We need a magnetically coupled rodless air cylinder with 150 mm of stroke for builders of small packing and assembly machines. They carry the warranty on what they ship, so a worn cylinder costs them a visit. Their fitters won't open one on site. They want to swap it whole, with ordinary spanners, and set the end stops' softness on the machine, because every load is different. Reckon on 3,000 a year, at about 40 euros each in parts and labour.

It should give 100 N at 5 bar and 140 N at 7 bar, reckoned the usual way as pressure times area, and run at up to 400 mm/s. Proof pressure is 12 bar, ambient -20 to 70 C. The load is up to 5.6 kg, lifted on the machine's own guide; in flat layouts up to 1 kg may rest on the slider. By itself it must stop 1.6 kg from 400 mm/s or 5.6 kg from 200. Keep it under 280 mm overall and 400 g. Neighbouring lanes are 40 mm apart. The machines are already drawn: each end goes through a 5 mm bracket plate with an M10 x 1 stud and a thin nut, and the plates slide, so their spacing is yours. Air comes in through M5 fittings, both on the same side. The table bolts on with four M4 screws, 35 along by 19 across, 5 mm of thread, on a face 17.5 mm from the stud axis.

We turn, mill, grind, weld and do presswork ourselves. Moulders, foundries, extruders, platers, sheet-metal shops and gear cutters are all within an hour, and the usual stockists deliver seals, magnets and fasteners.

**Design reasoning**

**What the thrust fixes**

140 N at 0.7 MPa needs 200 mm² of piston, so the bore is 16 mm (201 mm²). That gives 100.5 N at 5 bar and 140.7 N at 7 bar. At 12 bar the air pushes each end cap out with 241 N. Lifting 5.6 kg takes 55 N, which leaves about 45 N at 5 bar for friction and acceleration.

All the thrust has to pass through the tube wall by magnetism, so the wall and the magnets come first.

**The coupling through the wall**

The tube is 18 outside and 16 inside. A 1 mm wall carries the proof pressure at 1.2 × 16 / 2 = 9.6 MPa, so strength would allow less. The question is whether to make it stiffer. Between poles 6 mm apart the field dies off roughly as exp(-πg/6), and another 0.5 mm of wall would cost 23% of the pull. I stay at 1 mm.

The material must be non-magnetic, and both faces are running surfaces. Aluminium would need a hard coat, which would crack where I want to roll the tube's ends. Drawn stainless 304 needs only sawing, boring at the ends and polishing.

Each stack has four axially magnetised NdFeB rings, 4 mm thick, between five soft steel washers of 2 mm: 26 mm in all. Like poles face each other across a washer, which sends the flux out at its rim, and the outer stack is reversed against the inner. The rings are 15.4 × 5.1 inside the tube and 24.9 × 18.9 outside it. I estimate that the slider breaks away at 190 N, or 170 N at 70 C, still to be tested. Three magnets would give about three quarters of that, 127 N hot, which is less than the 140 N rating.

Five washers in each stack make 15,000 a year of each size. The cost target decides for stamping them from DC01 strip and grinding them flat, rather than turning them.

The magnets also pull piston and slider sideways, by an estimated 35 N, so the bearings must keep the rings off the tube. Inside, the centred gap is 0.3 mm. Play at the wear ring (0.04), the rod's pilot (0.02) and the magnet's bore (0.07) leaves 0.17 nominal. Outside, 0.45 less 0.165 leaves 0.285.

**Piston**

A stainless 303 rod, 4.96 mm in diameter, carries the inner stack. Ordinary steel would short the flux between the washers. An aluminium piston end screws onto each M4 × 0.5 thread. Tightened to 0.5 N m, they clamp the stack with about 0.5 / (0.2 × 0.004) = 625 N. The threads in the piston ends are blind, so air can't pass along the rod. Each end carries a bought cup seal, a slit acetal wear ring, a rubber bumper and a cushion nose.

**Stopping without losing the slider**

The simplest stop is a bumper alone. But 1.6 kg at 400 mm/s holds 0.128 J, and if the piston stops almost dead, the magnets must absorb it. The coupling gives about 1.5 mm at 140 N, or 93 N/mm, so the force would reach √(2 × 93 × 128) = 154 N, above the rating, at every stroke. Nor could a fitter adjust it. I use air cushions, with the bumper as the final stop.

A 5 mm nose enters a floating lip ring in the cap for the last 9 mm. Trapped air then leaves only through a 1.3 mm bypass and past a needle in a 1.2 mm seat. The needle opens by 1.5 turns, and a staked lip keeps it from being screwed or blown out. On the return, incoming air shifts the ring by 0.4 mm and passes round it, so the piston starts at once. A 2 × 0.6 channel across the spigot's face keeps the airways joined while the bumper lies on it.

**Closing the tube**

A threaded cap could be opened again. But the piston seals' lips are 16.7 mm across when relaxed and must pass the thread unhurt. A 0.5 mm pitch thread that clears them is cut to at least 17.2 mm, which leaves under 0.4 mm of wall, and the port would point wherever the thread ended.

Instead, the tube has a smooth 17 mm socket with a 20 degree cone that leads the lips into the bore. The cap's knurled collar is pressed in, with its port held in line by a jig, and the rim is rolled 0.8 mm down behind it. I estimate that it holds 1.3 kN against the 241 N. It can't be reopened, which suits a buyer who swaps the whole cylinder, and it's quick to make. An O-ring ahead of the collar seals in the plain bore.

The caps are turned from 6061-T6 and anodised. They need ports, a needle bore and slanted airways in any case, so a casting would save little and could leak through pores. The cap is 10 mm long and 22 in diameter, with four flats 20 across. A spanner holds the flats while the M10 nut is tightened, so the rolled joint needn't take the torque.

**Slider**

The table's face lies 17.5 mm from the axis, so a 35 mm square body fits, and leaves 5 mm to the next lane. In steel the body alone would weigh 41.8 cm³ × 7.85 = 328 g. In aluminium 6063 it's 113 g. The 25 mm bore removes 40% of the section, so the cost target favours a hollow extrusion, sawn and finish-bored, over solid bar. The M4 holes are tapped 6 mm deep for 5 mm of full thread, and the drill stops 0.5 mm short of the bore.

In the bore, the outer stack lies between two turned covers, each with an acetal bush and a scraper, held by end washers and circlips. The tolerances along this row add up to 0.6 mm either way. Grinding a shim for every slider would cost labour on 3,000 units. An O-ring 20 × 2 at each end of the stack, squeezed 0.4 mm, takes them up instead. If overload squeezes it further, the cover's hub meets the stack.

The length follows: 26 of stack, plus 15.5 at each end for O-ring, cover, washer, circlip and lip, makes 57. With 150 of stroke, 3 mm of gap at each end, two 10 mm caps and two 10 mm studs, the cylinder is 253 long.

**Assembly and exchange**

Piston, slider and caps are built aside. The first cap is pressed in and rolled. The piston goes in from the open end, and a press pushes the slider over the tube through the magnetic detents. Only then can the second cap go on, since it's wider than the slider's bushes. The nuts come last. There are no cables, and neither hose moves. To exchange a cylinder, a fitter undoes two M5 fittings, four M4 screws and two nuts, and slides a bracket plate back.

**Check**

- Stroke 150 mm: met.
- Thrust 100 N and 140 N, pressure times area: met, 100.5 and 140.7 N. Seal friction comes off this at the slider. The magnets' margin is to be tested, hot as well.
- 400 mm/s: to be tested. Air would run at 80.4 cm³/s / 3.14 mm² = 25.6 m/s through a fitting of 2 mm bore.
- Stopping 1.6 kg from 400 mm/s or 5.6 kg from 200: to be tested. I estimate peaks of 90 and 130 N on the magnets.
- 5.6 kg lifted at 5 bar: missed until the machine's guide has a catch. The thrust is enough at rest, 55 N of 100; with friction and at speed, to be tested.
- 1 kg on the slider: taken as 30 N to allow for jolts, bush pressure is (30 + 35) / (2 × 18.15 × 6.3) = 0.28 MPa; wear to be tested.
- 12 bar proof: tube met, 9.6 MPa against a yield strength of about 205 MPa; rolled joint to be tested.
- -20 to 70 C: to be tested. The bushes keep about 0.08 mm of play when cold.
- Life under the builders' warranty: not shown. The buyer still has to say how many strokes it covers; seals, wear rings and bushes must then be run that far.
- Under 280 mm: met, 253. Lanes of 40 mm: met, 35, as long as the machine's guide holds the slider square. Under 400 g: met by estimate, 340 g.
- Bracket, fittings, table: met. Plate and nut take 9 mm of the 10 mm stud. Both M5 ports face the same way, with 4.5 mm of full thread, and the table's four M4 holes are 35 by 19 apart, with 5 mm.
- Swap with ordinary spanners, cushions set on the machine: met, with 20 mm flats, a 14 mm nut and a 1.5 mm hexagon key for the needles.
- 40 euros: not costed. Suppliers' prices and our labour times have to be added up before release. The rolled joint, extruded body, stamped washers, O-rings instead of shims and bought seals serve it.

I accept some weak spots. A worn seal scraps the whole cylinder, magnets included. The slider turns freely on the tube, so the machine's guide must hold it. It lags the piston by up to about 1.5 mm at full thrust, and uncouples under overload. A lifted load would then fall, and that I don't accept: before I release the cylinder for lifting, the machine's guide needs a catch, tested with 5.6 kg, that holds the table if the slider uncouples or the air fails. Still to be worked out with the buyer are its place on a guide that's already drawn, how far the table may drop first, and what trips it. Loss of pressure alone won't do, since the air stays on when the slider uncouples. The model doesn't have this catch. 5.6 kg at 400 mm/s needs a shock absorber on the machine. Only the pressed knurl and the rolled rim hold the caps against twisting, and the torque they stand is still to be measured. The slanted vent under each needle seat is a long, thin drilling, 1.5 mm in diameter and 8.5 deep. Its thinnest wall, about 0.7 mm, carries 1.2 × 1.5 / (2 × 0.7) = 1.3 MPa at proof pressure, which is little for 6061-T6, but a drill that wanders can still spoil a cap, so each cap needs a leak test before it's rolled in.

design.py (build123d, millimetres) builds the pieces and their assembly, and ends with product, the parts list, where each made piece names the folder of its shop programs. Its other words: bodies: what moves as one, the first standing still; joins: how the copies of a body hold; joints: a tree, each at 0 in the pose drawn; holds_by: the pair that keeps a setting, or hand, or load; flexible: thin and springy; stops: copies that meet at the end of a range; order: each copy with the way it comes from, and how far; show: about six seconds of the product at work; stands: false if it is held, hung or bolted down; mounted: what a wall, door or bench holds; set: formed after fitting; yearly: how many are made in a year; spec: the ratings, loads, sizes and flows of such a product; drives: what moves each axis; tools: tool points with their payload; tolerances: datums, sizes and fits that matter, by piece.

FILE: design.py
"""Magnetically coupled rodless air cylinder, bore 16, stroke 150, with adjustable air cushions."""

from math import atan2, degrees, hypot, radians, sin, tan

from build123d import *


# Cylinder
BORE = 16
STROKE = 150
END_GAP = 3  # slider to cap at either end of the stroke
SLIDER_X = 1  # from mid-stroke
RUNNING_PLAY = 0.08
SLIP_PLAY = 0.04
PRESS_GRIP = 0.05
EDGE = 0.3
SMALL_EDGE = 0.2
DRILL_POINT = 118
TAP_LEAD, TAP_ROOM = 2.5, 1.5  # pitches: a tap's run-out, and the drilled hole under its tip
CAP_O_RING_ID, NEEDLE_O_RING_ID, CORD = 14, 2.3, 1
GLAND_WIDTH, GLAND_DEPTH = 1.3, 0.8  # 20% squeeze

# Magnet stacks: like poles face each other across a washer, and the outer stack is reversed
MAGNETS = 4
MAGNET_T, POLE_T = 4, 2
POLE_PITCH = MAGNET_T + POLE_T
STACK_L = MAGNETS * POLE_PITCH + POLE_T
INNER_RING_OD, INNER_RING_ID = 15.4, 5.1
OUTER_RING_OD, OUTER_RING_ID = 24.9, 18.9  # centred by the body's bore, and clear of the tube when pulled to one side
POLE_RIM_BAND = 0.07  # either way, so that each outer washer slips into the body

# Slider body
BODY_L, BODY_W, BODY_BORE = 57, 35, 25
BODY_EDGE = 0.4
BODY_FACE_D = 48.2  # the corners are chamfered outside this circle
LOAD_ALONG, LOAD_ACROSS = 35, 19
LOAD_THREAD, LOAD_PITCH, LOAD_DEPTH = 4, 0.7, 5  # ISO 261 M4
LOAD_SINK_D = 4.5
LOAD_TAP_LEAD = 1.5  # pitches: a form E tap, since the bore lies close below
LOAD_TAP_DEPTH = LOAD_DEPTH + LOAD_TAP_LEAD * LOAD_PITCH
LOAD_DRILL_DEPTH = LOAD_TAP_DEPTH + TAP_ROOM * LOAD_PITCH
AXIS_Z = BODY_W / 2

# Groove to DIN 472 for a 25 bore; the circlip is the inverted kind, JV 25, whose lugs point away from the tube
CLIP_LIP = 2.2
CLIP_GROOVE_D, CLIP_GROOVE_W = 26.2, 1.3
CLIP_T, CLIP_BACK, CLIP_OFFSET = 1.2, 2.5, 0.5  # its outline is approximate
CLIP_EYE_D, CLIP_EYE_R = 1.2, 11.8
CLIP_GAP_ANGLE, CLIP_EYE_ANGLE, CLIP_LUG_ANGLE = 16, 23, 30  # from the middle of its gap

# An O-ring at each end of the outer stack holds it between the circlips with about 100 N
# The tolerances of all that lies there, 0.6 either way at worst, leave a squeeze of 0.1 to 0.7
STACK_O_RING_ID, STACK_CORD, STACK_SQUEEZE = 20, 2, 0.4
COVER_Z = STACK_CORD - STACK_SQUEEZE  # from the stack

# End washer, slider cover and its wear ring
WASHER_OD, WASHER_ID, WASHER_T = 24.8, 20.4, 1
COVER_OD, COVER_ID = BODY_BORE - SLIP_PLAY, 18.5
COVER_L = (BODY_L - STACK_L) / 2 - CLIP_LIP - CLIP_T - WASHER_T - COVER_Z
COVER_HUB_D, COVER_HUB_L = 20.1, 1.2  # carries the O-ring, and meets the stack under overload
COVER_WAIST_D, COVER_WAIST_AT, COVER_WAIST_W = 23.5, 2, 4
BUSH_SEAT_D, BUSH_SEAT_Z, BUSH_L = 21, 1, 6.3
BUSH_ID = 18.15  # bored to run on the drawn tube; it shrinks 0.07 at -20 C
BUSH_OD = BUSH_SEAT_D - SLIP_PLAY

# Scraper: a rod wiper, with its lip relaxed
SCRAPER_SEAT_D, SCRAPER_FLANGE_T, SCRAPER_H = 22, 2, 3
SCRAPER_ID, SCRAPER_LIP_D = 18.8, 17.5
LIP_T = 0.65
FLANGE_GRIP = 0.3  # interference of a soft ring on its seat

# Tube: thin and non-magnetic
TUBE_OD = 18
CAP_SPAN = STROKE + BODY_L + 2 * END_GAP
SEAM = 0.2  # between the tube's rim and the cap's face
TUBE_L = CAP_SPAN - 2 * SEAM

# Cap joint: the tube's smooth socket is wider than the seals' lips, and a cone leads them into the bore
# The cap's collar is pressed onto that cone, and the rim is rolled down behind it: it holds about 1.3 kN, and the proof pressure gives 240 N
RIM_L, RIM_DEPTH = 1.2, 0.8
SOCKET_D, SOCKET_Z, LEAD_ANGLE = 17, -3.5, 20  # z from the cap's face
LEAD_L = (SOCKET_D - BORE) / 2 / tan(radians(LEAD_ANGLE))
COLLAR_D, COLLAR_Z = SOCKET_D + PRESS_GRIP, -SEAM - RIM_L  # knurled
RIM_ROOT_D = SOCKET_D - 2 * RIM_DEPTH

# End cap: z = 0 on its face toward the tube, the stud toward +z, the port toward +x
CAP_D, CAP_FLATS, CAP_L = 22, 20, 10  # a spanner holds the flats while the nut is tightened
STUD_THREAD, STUD_PITCH, STUD_L = 10, 1, 10  # ISO 261 M10 x 1
STUD_CHAMFER = 0.7
STUD_RELIEF_D, STUD_RELIEF_W = 8.6, 1.1
PORT_THREAD, PORT_PITCH, PORT_DEPTH = 5, 0.8, 4.5  # ISO 261 M5, full thread for a push-in fitting's stud of 4
PORT_FROM_SHOULDER, PORT_SINK_D = 5.5, 5.6
PORT_Z = CAP_L - PORT_FROM_SHOULDER
PORT_TAP_DEPTH = PORT_DEPTH + TAP_LEAD * PORT_PITCH
PORT_DRILL_DEPTH = 8.5  # right into the chamber

# Spigot and cushion chamber
SPIGOT_D, SPIGOT_L = BORE - RUNNING_PLAY, 8
SPIGOT_GLAND_Z = -6.8
CHAMBER_D, CHAMBER_DEPTH, THROAT_D = 5.5, 15, 6.5
MOUTH_D, MOUTH_L = 7.1, 1.2
CUSHION_GROOVE_D, CUSHION_GROOVE_W = 9, 2.6
CHANNEL_W, CHANNEL_DEPTH = 2, 0.6  # across the spigot's face: joins mouth, bypass and bore while the bumper lies on it

# Cushion ring, a floating check valve: trapped air presses its back on the groove's wall and its lip on the nose
# Incoming air shifts it by 0.4, and passes round it and through its notches
CUSHION_OD, CUSHION_ID, CUSHION_H = 8.4, 5.4, 2.2
CUSHION_BACK_T, CUSHION_HOLLOW_D = 0.9, 6.9
CUSHION_LIP_D, CUSHION_LIP_T = 4.8, 0.35
NOTCHES, NOTCH_W, NOTCH_DEPTH = 4, 2, 0.6

# Needle bore, beside the port and parallel to it
NEEDLE_Y, NEEDLE_Z, NEEDLE_MOUTH_D = 7.1, 3.5, 4.5
NEEDLE_BORE, NEEDLE_FLOOR_X, SEAT_X, SEAT_D = 4, 1.5, -3.5, 1.2

# Cushion needle: z = 0 where its cone meets the seat
NEEDLE_THREAD, NEEDLE_PITCH = 3, 0.5  # ISO 261 M3
NEEDLE_TIP_D, NEEDLE_STEM_D, NEEDLE_CONE_L = 0.8, 1.6, 2
NEEDLE_THREAD_Z, NEEDLE_NECK_Z, NEEDLE_HEAD_Z, NEEDLE_GLAND_Z, NEEDLE_BOSS_Z, NEEDLE_TOP_Z = 2.4, 4.4, 5.3, 5.8, 7.6, 8.9
NEEDLE_NECK_D, NEEDLE_HEAD_D, NEEDLE_BOSS_D = 2.3, NEEDLE_BORE - RUNNING_PLAY, 3.2
NEEDLE_KEY, NEEDLE_KEY_DEPTH = 1.5, 1.2  # ISO 2936 key
NEEDLE_OPEN, NEEDLE_TRAVEL = 90, 540  # degrees from shut
NEEDLE_TAP_X = SEAT_X + NEEDLE_THREAD_Z - TAP_LEAD * NEEDLE_PITCH  # the shut needle is still in full thread
CHIP_ROOM = 0.3  # under a broached socket

# A ring punch stakes the O-ring's lead-in into a lip, which keeps the needle from being screwed or blown out
STAKE_LIP_D, STAKE_LIP_T, NEEDLE_LEAD_ANGLE = 3.5, 0.25, 30
STAKE_X = SEAT_X + NEEDLE_BOSS_Z + NEEDLE_PITCH * NEEDLE_TRAVEL / 360
NEEDLE_LEAD_X = STAKE_X + STAKE_LIP_T
NEEDLE_LEAD_L = (NEEDLE_MOUTH_D - NEEDLE_BORE) / 2 / tan(radians(NEEDLE_LEAD_ANGLE))

# The bypass leads the trapped air to the needle, and the vent from under its seat to the step in the chamber
BYPASS_D, BYPASS_X, BYPASS_Y, BYPASS_SLANT, BYPASS_DEPTH = 1.3, -1.8, 5.5, 4, 10.3
VENT_D, VENT_X, VENT_SLANT = 1.5, -5.4, 44  # drilled through the chamber's mouth, within 14 diameters of the chuck
VENT_R, STEP_L = (CHAMBER_D + THROAT_D) / 4, (THROAT_D - CHAMBER_D) / 2
VENT_REACH = hypot(VENT_X, NEEDLE_Y) - VENT_R
VENT_Z, VENT_DEPTH = NEEDLE_Z - VENT_REACH / tan(radians(VENT_SLANT)), VENT_REACH / sin(radians(VENT_SLANT))

# Mounting nut
NUT_FLATS, NUT_T = 14, 4
NUT_FACE_D, NUT_CHAMFER_ANGLE = 13.6, 30
NUT_GAPS, NUT_TURN = (0.4, 1), 15  # run on by hand

# Connecting rod
ROD_SEAT_D = 5
ROD_D = ROD_SEAT_D - SLIP_PLAY
ROD_THREAD, ROD_PITCH = 4, 0.5  # ISO 261 M4 x 0.5; 0.5 N m clamps the stack with 600 N
ROD_PILOT_L, ROD_END_L = 1, 6.6  # beyond the stack
ROD_RELIEF_D, ROD_RELIEF_W = 3.3, 1

# Piston end: z = 0 on the stack, the cushion nose toward +z
PISTON_D = 15.6
SEAL_STEP_D, SEAL_STEP_L = 10, 3
WEAR_GROOVE_D, WEAR_GROOVE_Z, WEAR_GROOVE_W = 14, 4, 4
BUMPER_OD, BUMPER_T, NECK_D = 13, 1.5, 4.2
PISTON_END_L = (CAP_SPAN - 2 * SPIGOT_L - STROKE - STACK_L) / 2 - BUMPER_T
NOSE_D, NOSE_L, NOSE_TIP_D, NOSE_LEAD_L = 5, 12, 3.9, 1.5  # cushions the last 9 of the stroke
NOSE_Z = PISTON_END_L + BUMPER_T
NOSE_TIP_Z = NOSE_Z + NOSE_L
NOSE_KEY, NOSE_KEY_DEPTH = 2.5, 2.5  # ISO 2936 key
ROD_SEAT_DEPTH, ROD_TAP_DEPTH, ROD_DRILL_DEPTH = 1.4, 7.4, 8.2

# Piston seal with its lips relaxed, piston wear ring and bumper
CUP_H, CUP_HEEL_T, CUP_FLOOR_W = 2.6, 1.1, 1
CUP_LIP_OD, CUP_LIP_ID = 16.7, 9.5
WEAR_RING_OD, WEAR_RING_W, WEAR_RING_GAP = BORE - RUNNING_PLAY, 3.8, 1
BUMPER_ID = NECK_D - FLANGE_GRIP

BASE = (Align.CENTER, Align.CENTER, Align.MIN)


def point_length(d):
    """Length of a twist drill's point."""
    return d / 2 / tan(radians(DRILL_POINT / 2))


def round_step(d, z0, z1, mode=Mode.ADD):
    """A diameter about the z axis, from z0 up to z1."""
    with Locations((0, 0, z0)):
        Cylinder(d / 2, z1 - z0, align=BASE, mode=mode)


def taper(d0, d1, z0, z1, mode=Mode.ADD):
    """A cone about the z axis, from d0 at z0 up to d1 at z1."""
    with Locations((0, 0, z0)):
        Cone(d0 / 2, d1 / 2, z1 - z0, align=BASE, mode=mode)


def groove(inner_d, outer_d, z, width):
    """A ring-shaped cut from z upward."""
    with BuildSketch(Plane.XY.offset(z), mode=Mode.PRIVATE) as ring:
        Circle(outer_d / 2)
        Circle(inner_d / 2, mode=Mode.SUBTRACT)
    extrude(ring.sketch, amount=width, mode=Mode.SUBTRACT)


def drilling(d, depth):
    """A blind hole with the drill's point, sunk from the current locations."""
    round_step(d, -depth, d, Mode.SUBTRACT)
    taper(0, d, -depth - point_length(d), -depth, Mode.SUBTRACT)


def tapped_hole(thread, pitch, depth, drill_depth, sink_d=0):
    drilling(thread - pitch, drill_depth)
    round_step(thread, -depth, 0, Mode.SUBTRACT)
    if sink_d:
        taper(0, sink_d, -sink_d / 2, 0, Mode.SUBTRACT)


def hex_socket(flats, depth, z):
    with Locations((0, 0, z)):
        drilling(flats, depth + CHIP_ROOM)
    with BuildSketch(Plane.XY.offset(z), mode=Mode.PRIVATE) as socket:
        RegularPolygon(flats / 2, 6, major_radius=False)
    extrude(socket.sketch, amount=-depth, mode=Mode.SUBTRACT)


def rims(piece, *places):
    """The circular edges about the z axis at each (diameter, z)."""
    circles = piece.edges().filter_by(GeomType.CIRCLE)
    return [e for d, z in places for e in circles if abs(e.radius - d / 2) + (e.arc_center - Vector(0, 0, z)).length < 0.001]


def flat_ring(outer_d, inner_d, thickness, edge=0):
    with BuildPart() as ring:
        with BuildSketch():
            Circle(outer_d / 2)
            Circle(inner_d / 2, mode=Mode.SUBTRACT)
        extrude(amount=thickness)
        if edge:
            chamfer(ring.edges().filter_by(GeomType.CIRCLE), edge)
    return ring.part


def on_needle_axis(x):
    """A place in the cap, with z pointing out along the needle."""
    return Location((x, NEEDLE_Y, NEEDLE_Z), (0, 90, 0))


PORT_MOUTH = Location((CAP_FLATS / 2, 0, PORT_Z), (0, 90, 0))
BYPASS_MOUTH = Location((BYPASS_X, BYPASS_Y, CHANNEL_DEPTH - SPIGOT_L), (180 - BYPASS_SLANT, 0, 0))
VENT_MOUTH = Rot(0, 0, degrees(atan2(NEEDLE_Y, VENT_X))) * Location((VENT_R, 0, VENT_Z), (0, VENT_SLANT - 180, 0))
CUSHION_WAYS = (BYPASS_MOUTH, BYPASS_D, BYPASS_DEPTH), (VENT_MOUTH, VENT_D, VENT_DEPTH)


def tube_blank():
    """The tube as machined, before its rims are rolled."""
    end, socket = TUBE_L / 2, CAP_SPAN / 2 + SOCKET_Z
    with BuildPart() as tube:
        round_step(TUBE_OD, -end, end)
        chamfer(tube.edges().filter_by(GeomType.CIRCLE), SMALL_EDGE)
        round_step(BORE, -end, end, Mode.SUBTRACT)
        with Locations(Location(), Rot(180, 0, 0)):
            round_step(SOCKET_D, socket, end, Mode.SUBTRACT)
            taper(BORE, SOCKET_D, socket - LEAD_L, socket, Mode.SUBTRACT)
    return tube.part


def make_tube():
    blank, end = tube_blank(), TUBE_L / 2
    with BuildPart() as tube:
        add(blank)
        with Locations(Location(), Rot(180, 0, 0)):
            round_step(CAP_D, end - RIM_L, end, Mode.SUBTRACT)
            taper(TUBE_OD, TUBE_OD - 2 * RIM_DEPTH, end - RIM_L, end)
            taper(SOCKET_D, RIM_ROOT_D, end - RIM_L, end, Mode.SUBTRACT)
    return tube.part


def end_cap_blank():
    """The cap as machined, before its needle goes in."""
    with BuildPart() as cap:
        with BuildSketch():
            Circle(CAP_D / 2)
            Rectangle(CAP_FLATS, CAP_FLATS, mode=Mode.INTERSECT)
        extrude(amount=CAP_L)
        chamfer(cap.edges().filter_by(Axis.Z, reverse=True), EDGE)
        # Mounting stud
        round_step(STUD_RELIEF_D, CAP_L, CAP_L + STUD_RELIEF_W)
        round_step(STUD_THREAD, CAP_L + STUD_RELIEF_W, CAP_L + STUD_L)
        chamfer(rims(cap, (STUD_THREAD, CAP_L + STUD_L)), STUD_CHAMFER)
        # Spigot: the collar holds, and the O-ring ahead of it seals in the plain bore
        round_step(RIM_ROOT_D, -SEAM, 0)
        taper(COLLAR_D, RIM_ROOT_D, COLLAR_Z, -SEAM)
        round_step(COLLAR_D, SOCKET_Z, COLLAR_Z)
        taper(SPIGOT_D, COLLAR_D, SOCKET_Z - LEAD_L, SOCKET_Z)
        round_step(SPIGOT_D, -SPIGOT_L, SOCKET_Z - LEAD_L)
        chamfer(rims(cap, (SPIGOT_D, -SPIGOT_L)), EDGE)
        groove(BORE - 2 * GLAND_DEPTH, BORE, SPIGOT_GLAND_Z, GLAND_WIDTH)
        with Locations((BYPASS_X, 0, -SPIGOT_L)):
            Box(CHANNEL_W, BORE, CHANNEL_DEPTH, align=BASE, mode=Mode.SUBTRACT)
        # Cushion chamber, with the ring's groove behind its mouth
        with Locations(Location((0, 0, -SPIGOT_L), (180, 0, 0))):
            drilling(CHAMBER_D, CHAMBER_DEPTH)
            round_step(MOUTH_D, -MOUTH_L, 0, Mode.SUBTRACT)
            round_step(CUSHION_GROOVE_D, -MOUTH_L - CUSHION_GROOVE_W, -MOUTH_L, Mode.SUBTRACT)
        round_step(THROAT_D, -SPIGOT_L, VENT_Z - STEP_L / 2, Mode.SUBTRACT)
        taper(THROAT_D, CHAMBER_D, VENT_Z - STEP_L / 2, VENT_Z + STEP_L / 2, Mode.SUBTRACT)
        # Air port
        with Locations(PORT_MOUTH):
            tapped_hole(PORT_THREAD, PORT_PITCH, PORT_TAP_DEPTH, PORT_DRILL_DEPTH, PORT_SINK_D)
        # Needle bore and seat
        with Locations(on_needle_axis(NEEDLE_LEAD_X)):
            round_step(NEEDLE_MOUTH_D, NEEDLE_LEAD_L, CAP_D / 2, Mode.SUBTRACT)
            taper(NEEDLE_BORE, NEEDLE_MOUTH_D, 0, NEEDLE_LEAD_L, Mode.SUBTRACT)
        with Locations(on_needle_axis(NEEDLE_FLOOR_X)):
            round_step(NEEDLE_BORE, 0, CAP_D / 2, Mode.SUBTRACT)
            seat_cone = point_length(NEEDLE_THREAD - NEEDLE_PITCH - SEAT_D)
            tapped_hole(NEEDLE_THREAD, NEEDLE_PITCH, NEEDLE_FLOOR_X - NEEDLE_TAP_X, NEEDLE_FLOOR_X - SEAT_X - seat_cone)
            drilling(SEAT_D, NEEDLE_FLOOR_X - VENT_X)
        # Bypass and vent
        for mouth, d, depth in CUSHION_WAYS:
            with Locations(mouth):
                drilling(d, depth)
    return cap.part


def make_end_cap():
    blank, lip = end_cap_blank(), flat_ring(NEEDLE_MOUTH_D, STAKE_LIP_D, STAKE_LIP_T)
    with BuildPart() as cap:
        add(blank)
        with Locations(on_needle_axis(STAKE_X)):
            round_step(NEEDLE_MOUTH_D, STAKE_LIP_T, STAKE_LIP_T + NEEDLE_LEAD_L, Mode.SUBTRACT)
            add(lip)
    return cap.part


def make_cushion_needle():
    with BuildPart() as needle:
        taper(NEEDLE_TIP_D, NEEDLE_STEM_D, -NEEDLE_CONE_L / 2, NEEDLE_CONE_L / 2)
        round_step(NEEDLE_STEM_D, NEEDLE_CONE_L / 2, NEEDLE_THREAD_Z)
        round_step(NEEDLE_THREAD, NEEDLE_THREAD_Z, NEEDLE_NECK_Z)
        round_step(NEEDLE_NECK_D, NEEDLE_NECK_Z, NEEDLE_HEAD_Z)
        round_step(NEEDLE_HEAD_D, NEEDLE_HEAD_Z, NEEDLE_BOSS_Z)
        round_step(NEEDLE_BOSS_D, NEEDLE_BOSS_Z, NEEDLE_TOP_Z)
        chamfer(rims(needle, (NEEDLE_THREAD, NEEDLE_THREAD_Z)), EDGE)
        chamfer(rims(needle, (NEEDLE_HEAD_D, NEEDLE_HEAD_Z)), SMALL_EDGE)
        groove(NEEDLE_BORE - 2 * GLAND_DEPTH, NEEDLE_BORE, NEEDLE_GLAND_Z, GLAND_WIDTH)
        hex_socket(NEEDLE_KEY, NEEDLE_KEY_DEPTH, NEEDLE_TOP_Z)
    return needle.part


def make_cushion_ring():
    """Its back lies on z = 0; lip and notches face the piston."""
    with BuildPart() as ring:
        round_step(CUSHION_OD, 0, CUSHION_H)
        round_step(CUSHION_HOLLOW_D, CUSHION_BACK_T, CUSHION_H, Mode.SUBTRACT)
        with BuildSketch(Plane.XY.offset(CUSHION_H)):
            with PolarLocations(CUSHION_OD / 2, NOTCHES):
                Rectangle(CUSHION_OD / 2, NOTCH_W)
        extrude(amount=-NOTCH_DEPTH, mode=Mode.SUBTRACT)
        taper(CUSHION_ID + 2 * CUSHION_LIP_T, CUSHION_LIP_D + 2 * CUSHION_LIP_T, CUSHION_BACK_T, CUSHION_H)
        round_step(CUSHION_ID, 0, CUSHION_BACK_T, Mode.SUBTRACT)
        taper(CUSHION_ID, CUSHION_LIP_D, CUSHION_BACK_T, CUSHION_H, Mode.SUBTRACT)
    return ring.part


def make_mounting_nut():
    middle_d = NUT_FACE_D + NUT_T / tan(radians(NUT_CHAMFER_ANGLE))
    with BuildPart() as nut:
        with BuildSketch():
            RegularPolygon(NUT_FLATS / 2, 6, major_radius=False)
        extrude(amount=NUT_T / 2)
        taper(NUT_FACE_D, middle_d, 0, NUT_T / 2, Mode.INTERSECT)
        mirror(about=Plane.XY.offset(NUT_T / 2))
        round_step(STUD_THREAD, 0, NUT_T, Mode.SUBTRACT)
    return nut.part


def o_ring(inner_d, cord=CORD):
    with BuildPart() as ring:
        Torus((inner_d + cord) / 2, cord / 2)
    return ring.part


def make_cap_o_ring():
    return o_ring(CAP_O_RING_ID)


def make_needle_o_ring():
    return o_ring(NEEDLE_O_RING_ID)


def make_stack_o_ring():
    return o_ring(STACK_O_RING_ID, STACK_CORD)


def make_connecting_rod():
    shoulder, end = STACK_L / 2 + ROD_PILOT_L, STACK_L / 2 + ROD_END_L
    with BuildPart() as rod:
        round_step(ROD_D, 0, shoulder)
        round_step(ROD_RELIEF_D, shoulder, shoulder + ROD_RELIEF_W)
        round_step(ROD_THREAD, shoulder + ROD_RELIEF_W, end)
        chamfer(rims(rod, (ROD_D, shoulder)), SMALL_EDGE)
        chamfer(rims(rod, (ROD_THREAD, end)), EDGE)
        mirror(about=Plane.XY)
    return rod.part


def make_piston_end():
    with BuildPart() as end:
        round_step(SEAL_STEP_D, 0, SEAL_STEP_L)
        round_step(PISTON_D, SEAL_STEP_L, PISTON_END_L)
        groove(WEAR_GROOVE_D, BORE, WEAR_GROOVE_Z, WEAR_GROOVE_W)
        # The bumper's neck and the cushion nose
        round_step(NECK_D, PISTON_END_L, NOSE_Z)
        round_step(NOSE_D, NOSE_Z, NOSE_TIP_Z - NOSE_LEAD_L)
        taper(NOSE_D, NOSE_TIP_D, NOSE_TIP_Z - NOSE_LEAD_L, NOSE_TIP_Z)
        hex_socket(NOSE_KEY, NOSE_KEY_DEPTH, NOSE_TIP_Z)
        # The rod's pilot and thread are blind, so no air passes along the rod
        with Locations(Rot(180, 0, 0)):
            tapped_hole(ROD_THREAD, ROD_PITCH, ROD_TAP_DEPTH, ROD_DRILL_DEPTH)
        round_step(ROD_SEAT_D, 0, ROD_SEAT_DEPTH, Mode.SUBTRACT)
        chamfer(rims(end, (SEAL_STEP_D, 0), (PISTON_D, PISTON_END_L)), EDGE)
        chamfer(rims(end, (ROD_SEAT_D, 0)), SMALL_EDGE)
    return end.part


def make_piston_seal():
    """A U-cup, open toward the air."""
    middle = (SEAL_STEP_D + PISTON_D) / 4
    with BuildPart() as seal:
        taper(PISTON_D, CUP_LIP_OD, 0, CUP_H)
        taper(SEAL_STEP_D, CUP_LIP_ID, 0, CUP_H, Mode.SUBTRACT)
        with BuildSketch(Plane.XZ):
            Polygon((middle - CUP_FLOOR_W / 2, CUP_HEEL_T), (middle + CUP_FLOOR_W / 2, CUP_HEEL_T),
                    (CUP_LIP_OD / 2 - LIP_T, CUP_H), (CUP_LIP_ID / 2 + LIP_T, CUP_H), align=None)
        revolve(axis=Axis.Z, mode=Mode.SUBTRACT)
    return seal.part


def make_piston_wear_ring():
    with BuildPart() as ring:
        with BuildSketch():
            Circle(WEAR_RING_OD / 2)
            Circle(WEAR_GROOVE_D / 2, mode=Mode.SUBTRACT)
            Rectangle(BORE, WEAR_RING_GAP, align=(Align.MIN, Align.CENTER), mode=Mode.SUBTRACT)
        extrude(amount=WEAR_RING_W)
    return ring.part


def make_bumper():
    return flat_ring(BUMPER_OD, BUMPER_ID, BUMPER_T)


def make_inner_magnet():
    return flat_ring(INNER_RING_OD, INNER_RING_ID, MAGNET_T, SMALL_EDGE)


def make_inner_pole_washer():
    return flat_ring(INNER_RING_OD, INNER_RING_ID, POLE_T)


def make_outer_magnet():
    return flat_ring(OUTER_RING_OD, OUTER_RING_ID, MAGNET_T, SMALL_EDGE)


def make_outer_pole_washer():
    return flat_ring(OUTER_RING_OD, OUTER_RING_ID, POLE_T)


def make_slider_body():
    end = BODY_L / 2
    with BuildPart() as body:
        with BuildSketch() as section:
            Rectangle(BODY_W, BODY_W)
            chamfer(section.vertices(), BODY_EDGE)
            Circle(BODY_BORE / 2, mode=Mode.SUBTRACT)
        extrude(amount=end)
        taper(BODY_FACE_D + BODY_L, BODY_FACE_D, 0, end, Mode.INTERSECT)
        chamfer(rims(body, (BODY_BORE, end)), EDGE)
        groove(BODY_BORE, CLIP_GROOVE_D, end - CLIP_LIP - CLIP_GROOVE_W, CLIP_GROOVE_W)
        mirror(about=Plane.XY)
        # Load face
        with Locations(Plane.ZX.offset(BODY_W / 2)):
            with GridLocations(LOAD_ALONG, LOAD_ACROSS, 2, 2):
                tapped_hole(LOAD_THREAD, LOAD_PITCH, LOAD_TAP_DEPTH, LOAD_DRILL_DEPTH, LOAD_SINK_D)
    return body.part


def make_slider_cover():
    """z = 0 on the face that presses the O-ring."""
    scraper_z = COVER_L - SCRAPER_FLANGE_T
    with BuildPart() as cover:
        round_step(COVER_OD, 0, COVER_L)
        round_step(COVER_HUB_D, -COVER_HUB_L, 0)
        round_step(COVER_ID, -COVER_HUB_L, COVER_L, Mode.SUBTRACT)
        round_step(BUSH_SEAT_D, BUSH_SEAT_Z, COVER_L, Mode.SUBTRACT)
        round_step(SCRAPER_SEAT_D, scraper_z, COVER_L, Mode.SUBTRACT)
        groove(COVER_WAIST_D, BODY_BORE, COVER_WAIST_AT, COVER_WAIST_W)
        chamfer(rims(cover, (COVER_OD, 0), (COVER_OD, COVER_L), (SCRAPER_SEAT_D, COVER_L)), EDGE)
        chamfer(rims(cover, (COVER_HUB_D, -COVER_HUB_L), (BUSH_SEAT_D, scraper_z)), SMALL_EDGE)
    return cover.part


def make_slider_wear_ring():
    return flat_ring(BUSH_OD, BUSH_ID, BUSH_L, EDGE)


def make_scraper():
    """A flange that grips in its seat, with a lip that leans inward."""
    with BuildPart() as scraper:
        round_step(SCRAPER_SEAT_D + FLANGE_GRIP, 0, SCRAPER_FLANGE_T)
        taper(SCRAPER_ID + 2 * LIP_T, SCRAPER_LIP_D + 2 * LIP_T, SCRAPER_FLANGE_T, SCRAPER_H)
        round_step(SCRAPER_ID, 0, SCRAPER_FLANGE_T, Mode.SUBTRACT)
        taper(SCRAPER_ID, SCRAPER_LIP_D, SCRAPER_FLANGE_T, SCRAPER_H, Mode.SUBTRACT)
    return scraper.part


def make_end_washer():
    return flat_ring(WASHER_OD, WASHER_ID, WASHER_T)


def sector(half_angle):
    """The corners of a wedge about +x that reaches past the circlip."""
    half = CLIP_GROOVE_D * tan(radians(half_angle))
    return (0, 0), (CLIP_GROOVE_D, -half), (CLIP_GROOVE_D, half)


def make_circlip():
    """As it sits in its groove, open toward +x."""
    with BuildPart() as clip:
        with BuildSketch():
            Circle(CLIP_GROOVE_D / 2)
            Polygon(*sector(CLIP_LUG_ANGLE), align=None, mode=Mode.INTERSECT)
            with Locations((-CLIP_OFFSET, 0)):
                Circle(CLIP_GROOVE_D / 2 - CLIP_OFFSET)
            Circle(CLIP_GROOVE_D / 2 - CLIP_BACK, mode=Mode.SUBTRACT)
            Polygon(*sector(CLIP_GAP_ANGLE), align=None, mode=Mode.SUBTRACT)
            with PolarLocations(CLIP_EYE_R, 2, -CLIP_EYE_ANGLE, 2 * CLIP_EYE_ANGLE, endpoint=True):
                Circle(CLIP_EYE_D / 2, mode=Mode.SUBTRACT)
        extrude(amount=CLIP_T)
    return clip.part


# Of each pair, copy 1 lies toward -x and copy 2 toward +x
SIDES = (-1, 1)
CLIP_TURN = 100  # from the top toward the load face


def on_axis(side, distance, centre=0, turn=0):
    """A place on the cylinder's axis, with z pointing to that side's end and x up."""
    return Plane((centre + side * distance, 0, AXIS_Z), x_dir=(0, 0, 1), z_dir=(side, 0, 0)).location * Rot(0, 0, turn)


def in_cap(side, z=0, turn=0):
    return on_axis(side, CAP_SPAN / 2 + z, turn=turn)


def beside_stack(side, z=0, turn=0):
    return on_axis(side, STACK_L / 2 + z, SLIDER_X, turn)


def in_cover(side, z=0, turn=0):
    return beside_stack(side, COVER_Z + z, turn)


def at_needle(side, z=0):
    return in_cap(side) * on_needle_axis(SEAT_X + NEEDLE_PITCH * NEEDLE_OPEN / 360 + z)


if __name__ == "__main__":
    cap, nut, needle, cushion_ring = make_end_cap(), make_mounting_nut(), make_cushion_needle(), make_cushion_ring()
    cap_o_ring, needle_o_ring, stack_o_ring = make_cap_o_ring(), make_needle_o_ring(), make_stack_o_ring()
    inner_magnet, inner_pole = make_inner_magnet(), make_inner_pole_washer()
    outer_magnet, outer_pole = make_outer_magnet(), make_outer_pole_washer()
    piston_end, piston_seal, piston_ring, bumper = make_piston_end(), make_piston_seal(), make_piston_wear_ring(), make_bumper()
    cover, slider_ring, scraper = make_slider_cover(), make_slider_wear_ring(), make_scraper()
    end_washer, circlip = make_end_washer(), make_circlip()
    assembly = Compound(children=[
        on_axis(1, 0) * make_tube(),  # Tube-1
        *[in_cap(s) * cap for s in SIDES],  # End cap
        *[in_cap(s, CAP_L + gap, NUT_TURN) * nut for s, gap in zip(SIDES, NUT_GAPS)],  # Mounting nut
        *[in_cap(s, SPIGOT_GLAND_Z + GLAND_WIDTH / 2) * cap_o_ring for s in SIDES],  # Cap O-ring
        *[in_cap(s, MOUTH_L + CUSHION_GROOVE_W - SPIGOT_L) * Rot(180, 0, 0) * cushion_ring for s in SIDES],  # Cushion ring
        *[at_needle(s) * needle for s in SIDES],  # Cushion needle
        *[at_needle(s, NEEDLE_GLAND_Z + GLAND_WIDTH / 2) * needle_o_ring for s in SIDES],  # Needle O-ring
        on_axis(1, 0, SLIDER_X) * make_connecting_rod(),  # Connecting rod-1
        *[beside_stack(-1, -POLE_T - k * POLE_PITCH) * inner_pole for k in range(MAGNETS + 1)],  # Inner pole washer
        *[beside_stack(-1, -(k + 1) * POLE_PITCH) * inner_magnet for k in range(MAGNETS)],  # Inner magnet
        *[beside_stack(s) * piston_end for s in SIDES],  # Piston end
        *[beside_stack(s) * piston_seal for s in SIDES],  # Piston seal
        *[beside_stack(s, WEAR_GROOVE_Z) * piston_ring for s in SIDES],  # Piston wear ring
        *[beside_stack(s, PISTON_END_L) * bumper for s in SIDES],  # Bumper
        on_axis(1, 0, SLIDER_X) * make_slider_body(),  # Slider body-1
        *[beside_stack(-1, -POLE_T - k * POLE_PITCH) * outer_pole for k in range(MAGNETS + 1)],  # Outer pole washer
        *[beside_stack(-1, -(k + 1) * POLE_PITCH) * outer_magnet for k in range(MAGNETS)],  # Outer magnet
        *[beside_stack(s, COVER_Z / 2) * stack_o_ring for s in SIDES],  # Stack O-ring
        *[in_cover(s) * cover for s in SIDES],  # Slider cover
        *[in_cover(s, BUSH_SEAT_Z) * slider_ring for s in SIDES],  # Slider wear ring
        *[in_cover(s, COVER_L - SCRAPER_FLANGE_T) * scraper for s in SIDES],  # Scraper
        *[in_cover(s, COVER_L) * end_washer for s in SIDES],  # End washer
        *[in_cover(s, COVER_L + WASHER_T, s * CLIP_TURN) * circlip for s in SIDES],  # Circlip
    ])


def pairs(*names):
    return [f"{name}-{n}" for name in names for n in (1, 2)]


def stack(which):
    """The washers and magnets of one stack, from -x to +x."""
    return [f"{which} {'magnet' if k % 2 else 'pole washer'}-{k // 2 + 1}" for k in range(2 * MAGNETS + 1)]


def put(copy, side, travel):
    return {"put": [copy], "from": [side, 0, 0], "travel": travel}


def needle_way(side):
    return list(at_needle(side).z_axis.direction)


def end_groups(n, side):
    """What is built aside for one end of the cylinder."""
    return [
        {"group": f"piston end {n}", "steps": [
            {"put": [f"Piston end-{n}"]}, put(f"Piston seal-{n}", -side, 10), put(f"Piston wear ring-{n}", side, 25), put(f"Bumper-{n}", side, 20)]},
        {"group": f"cover {n}", "steps": [
            {"put": [f"Slider cover-{n}"]}, put(f"Slider wear ring-{n}", side, 15), put(f"Scraper-{n}", side, 10), put(f"Stack O-ring-{n}", -side, 5)]},
        {"group": f"needle {n}", "steps": [
            {"put": [f"Cushion needle-{n}"]}, {"put": [f"Needle O-ring-{n}"], "from": needle_way(side), "travel": 6}]},
        {"group": f"cap {n}", "steps": [
            {"put": [f"End cap-{n}"]}, put(f"Cushion ring-{n}", -side, 10), put(f"Cap O-ring-{n}", -side, 10),
            {"put": [f"@needle {n}"], "from": needle_way(side), "travel": 15}]},
    ]


ENDS = list(enumerate(SIDES, 1))
TRAVEL = [side * STROKE / 2 - SLIDER_X for side in SIDES]
NEEDLE_RANGE = [-NEEDLE_OPEN, NEEDLE_TRAVEL - NEEDLE_OPEN]
MAX_BAR, PROOF_BAR, AIRWAY_D = 7, 12, 2
THRUST, PEAK_THRUST = 100, 140  # N: 201 mm2 at 5 and 7 bar; the magnets break away at about 190, by calculation

product = {
    "name": "Magnetically coupled rodless air cylinder 16 x 150",
    "yearly": 3000,
    "pieces": {
        "Tube": {"folder": "tube", "material": "stainless steel 304", "finish": "stainless steel", "set": True},
        "End cap": {"folder": "end_cap", "material": "aluminium 6061-T6", "finish": "anodised aluminium", "set": True, "threads": [
            {"male": True, "d": STUD_THREAD, "pitch": STUD_PITCH, "from": [0, 0, CAP_L + STUD_L], "to": [0, 0, CAP_L + STUD_RELIEF_W]},
            {"male": False, "d": NEEDLE_THREAD, "pitch": NEEDLE_PITCH,
             "from": list(on_needle_axis(NEEDLE_FLOOR_X).position), "to": list(on_needle_axis(NEEDLE_TAP_X).position)}]},
        "Mounting nut": {"bought": "thin hexagon nut M10x1, 14 across flats x 4", "material": "steel", "finish": "nickel", "grams": 2.9, "threads": [
            {"male": False, "d": STUD_THREAD, "pitch": STUD_PITCH, "from": [0, 0, 0], "to": [0, 0, NUT_T]}]},
        "Cap O-ring": {"bought": f"ORING {CAP_O_RING_ID}x{CORD}", "material": "rubber NBR"},
        "Cushion ring": {"bought": f"floating cushion seal {NOSE_D} x {CUSHION_GROOVE_D} x {CUSHION_GROOVE_W}", "material": "TPU", "finish": "#2f6fb5 plastic", "grams": 0.07},
        "Cushion needle": {"folder": "cushion_needle", "material": "brass C360", "finish": "nickel", "threads": [
            {"male": True, "d": NEEDLE_THREAD, "pitch": NEEDLE_PITCH, "from": [0, 0, NEEDLE_THREAD_Z], "to": [0, 0, NEEDLE_NECK_Z]}]},
        "Needle O-ring": {"bought": f"ORING {NEEDLE_O_RING_ID}x{CORD}", "material": "rubber NBR"},
        "Connecting rod": {"folder": "connecting_rod", "material": "stainless steel 303", "finish": "stainless steel", "threads": [
            {"male": True, "d": ROD_THREAD, "pitch": ROD_PITCH,
             "from": [0, 0, s * (STACK_L / 2 + ROD_END_L)], "to": [0, 0, s * (STACK_L / 2 + ROD_PILOT_L + ROD_RELIEF_W)]} for s in SIDES]},
        "Inner pole washer": {"folder": "inner_pole_washer", "material": "steel DC01", "finish": "zinc steel"},
        "Inner magnet": {"bought": f"ring magnet NdFeB N42SH {INNER_RING_OD} x {INNER_RING_ID} x {MAGNET_T}, axial", "material": "NdFeB", "finish": "nickel", "grams": 5},  # ordered to size
        "Piston end": {"folder": "piston_end", "material": "aluminium 6061-T6", "finish": "aluminium", "threads": [
            {"male": False, "d": ROD_THREAD, "pitch": ROD_PITCH, "from": [0, 0, ROD_SEAT_DEPTH], "to": [0, 0, ROD_TAP_DEPTH]}]},
        "Piston seal": {"bought": f"pneumatic U-cup seal {BORE} x {SEAL_STEP_D} x {CUP_H}", "material": "TPU", "finish": "#2f6fb5 plastic", "grams": 0.3},
        "Piston wear ring": {"folder": "piston_wear_ring", "material": "acetal (POM)", "finish": "white plastic", "flexible": True},
        "Bumper": {"folder": "bumper", "material": "rubber NBR", "finish": "black rubber"},
        "Slider body": {"folder": "slider_body", "material": "aluminium 6063-T6", "finish": "anodised aluminium"},
        "Outer pole washer": {"folder": "outer_pole_washer", "material": "steel DC01", "finish": "zinc steel"},
        "Outer magnet": {"bought": f"ring magnet NdFeB N42SH {OUTER_RING_OD} x {OUTER_RING_ID} x {MAGNET_T}, axial", "material": "NdFeB", "finish": "nickel", "grams": 6.2},  # ordered to size
        "Stack O-ring": {"bought": f"ORING {STACK_O_RING_ID}x{STACK_CORD}", "material": "rubber NBR"},
        "Slider cover": {"folder": "slider_cover", "material": "aluminium 6061-T6", "finish": "aluminium"},
        "Slider wear ring": {"folder": "slider_wear_ring", "material": "acetal (POM)", "finish": "white plastic"},
        "Scraper": {"bought": f"wiper ring {TUBE_OD} x {SCRAPER_SEAT_D} x {SCRAPER_H}", "material": "TPU", "finish": "black plastic", "grams": 0.3},
        "End washer": {"folder": "end_washer", "material": "stainless steel 304", "finish": "stainless steel"},
        "Circlip": {"bought": "inverted internal circlip JV 25 x 1.2", "material": "spring steel", "finish": "blackened steel", "grams": 1.3, "flexible": True},
    },
    "bodies": {
        "barrel": ["Tube-1", *pairs("End cap", "Mounting nut", "Cap O-ring", "Cushion ring")],
        "piston": ["Connecting rod-1", *stack("Inner"), *pairs("Piston end", "Piston seal", "Piston wear ring", "Bumper")],
        "slider": ["Slider body-1", *stack("Outer"), *pairs("Stack O-ring", "Slider cover", "Slider wear ring", "Scraper", "End washer", "Circlip")],
        **{f"needle {n}": [f"Cushion needle-{n}", f"Needle O-ring-{n}"] for n, _ in ENDS},
    },
    "joins": [
        *[[f"Bumper-{n}", f"Piston end-{n}", "press"] for n, _ in ENDS],
        *[[f"Scraper-{n}", f"Slider cover-{n}", "press"] for n, _ in ENDS],
        *[[f"End cap-{n}", "Tube-1", "crimp"] for n, _ in ENDS],
        *[[f"Piston end-{n}", "Connecting rod-1", "glue"] for n, _ in ENDS],  # threadlocker
    ],
    "joints": [
        # The round piston could also turn in the tube, against its seals' friction
        {"name": "stroke", "type": "slide", "on": "barrel", "moves": "piston", "at": [SLIDER_X, 0, AXIS_Z], "axis": [1, 0, 0], "range": TRAVEL},
        {"name": "swivel", "type": "hinge", "on": "piston", "moves": "slider", "at": [SLIDER_X, 0, AXIS_Z], "axis": [1, 0, 0]},
        *[{"name": f"cushion {n}", "type": "screw", "on": "barrel", "moves": f"needle {n}", "at": list(at_needle(side).position), "axis": needle_way(side),
           "pitch": NEEDLE_PITCH, "range": NEEDLE_RANGE, "holds_by": [f"Needle O-ring-{n}", f"End cap-{n}"]} for n, side in ENDS],
    ],
    "stops": [
        *[{"joint": "stroke", "at": TRAVEL[n - 1], "between": [f"Bumper-{n}", f"End cap-{n}"]} for n, _ in ENDS],
        *[{"joint": f"cushion {n}", "at": end, "between": [f"Cushion needle-{n}", f"End cap-{n}"]} for n, _ in ENDS for end in NEEDLE_RANGE],
    ],
    # Supply: filtered air at 1.5 to 7 bar from the host's 5/2 valve to the two ports; there are no electrics
    # The host also stops the air in an emergency, and guards the gaps between slider and caps
    "drives": [{"joint": "stroke", "by": ["Tube-1", "Piston end-1"], "rated": THRUST, "peak": PEAK_THRUST, "speed": 400, "brake": False}],
    # Top speed and top load don't go together: the cushions stop 1.6 kg from 400 mm/s, or 5.6 kg from 200; beyond that the host needs a shock absorber
    "tools": [{"on": "Slider body-1", "at": [SLIDER_X, -BODY_W / 2, AXIS_Z], "payload_kg": 5.6}],  # lifted on a guide of its own; 1 kg may rest on the slider
    # Threaded pieces are screwed along their moves, and rings are sprung or stretched into their grooves
    "order": [
        *[group for n, side in ENDS for group in end_groups(n, side)],
        {"group": "piston", "steps": [
            {"put": ["@piston end 1"]}, put("Connecting rod-1", 1, 15), *[put(ring, 1, 40) for ring in stack("Inner")], put("@piston end 2", 1, 15)]},
        {"group": "slider", "steps": [
            {"put": ["Slider body-1"]}, put("Circlip-1", -1, 10), put("End washer-1", 1, 60), put("@cover 1", 1, 60),
            *[put(ring, 1, 50) for ring in stack("Outer")], put("@cover 2", 1, 25), put("End washer-2", 1, 10), put("Circlip-2", 1, 10)]},
        {"put": ["Tube-1"]},
        # A jig holds each cap by its flats, port up, and keeps it pressed home while the rim is rolled
        put("@cap 1", -1, 20),
        put("@piston", 1, TUBE_L / 2 + BODY_L),
        put("@slider", 1, TUBE_L / 2 + BODY_L),
        put("@cap 2", 1, 20),
        *[put(f"Mounting nut-{n}", side, 15) for n, side in ENDS],
    ],
    "show": [
        {"move": {"stroke": TRAVEL[1]}, "seconds": 0.7},
        {"move": {"stroke": TRAVEL[0]}, "seconds": 1.2},
        {"move": {"swivel": -90}, "seconds": 0.8},
        {"move": {"stroke": TRAVEL[1]}, "seconds": 1.2},
        {"move": {"stroke": 0}, "seconds": 0.7},
        {"move": {"swivel": -360}, "seconds": 1.4},
    ],
    "tolerances": {"Outer pole washer": {"features": [{"at": [OUTER_RING_OD / 2, 0, POLE_T / 2], "size": [-POLE_RIM_BAND, POLE_RIM_BAND]}]}},
    "stands": False,
    "mounted": pairs("End cap"),
    "spec": {
        "size": [CAP_SPAN + 2 * (CAP_L + STUD_L), BODY_W, BODY_W],
        "grams": 340,
        "mates": [*[[copy, thread] for copy in pairs("End cap") for thread in ("M10x1", "M5")], ["Slider body-1", "M4"]],
        "work": [{"drive": "stroke", "by": "fluid", "out": "stroke", "travel": STROKE, "newtons": THRUST, "rated": PEAK_THRUST}],
        "loads": [
            {"in": "Tube-1", "bar": PROOF_BAR},
            {"on": "Slider body-1", "newtons": PEAK_THRUST, "way": [1, 0, 0]},
            {"on": "Slider body-1", "newtons": 30, "way": [0, 0, -1]},
        ],
        "flows": [{"of": "air", "bar": MAX_BAR, "in": list((in_cap(side) * PORT_MOUTH * Pos(0, 0, -1)).position),
                   "out": list(in_cap(side, -2 * SPIGOT_L).position), "bore": AIRWAY_D} for side in SIDES],
    },
}
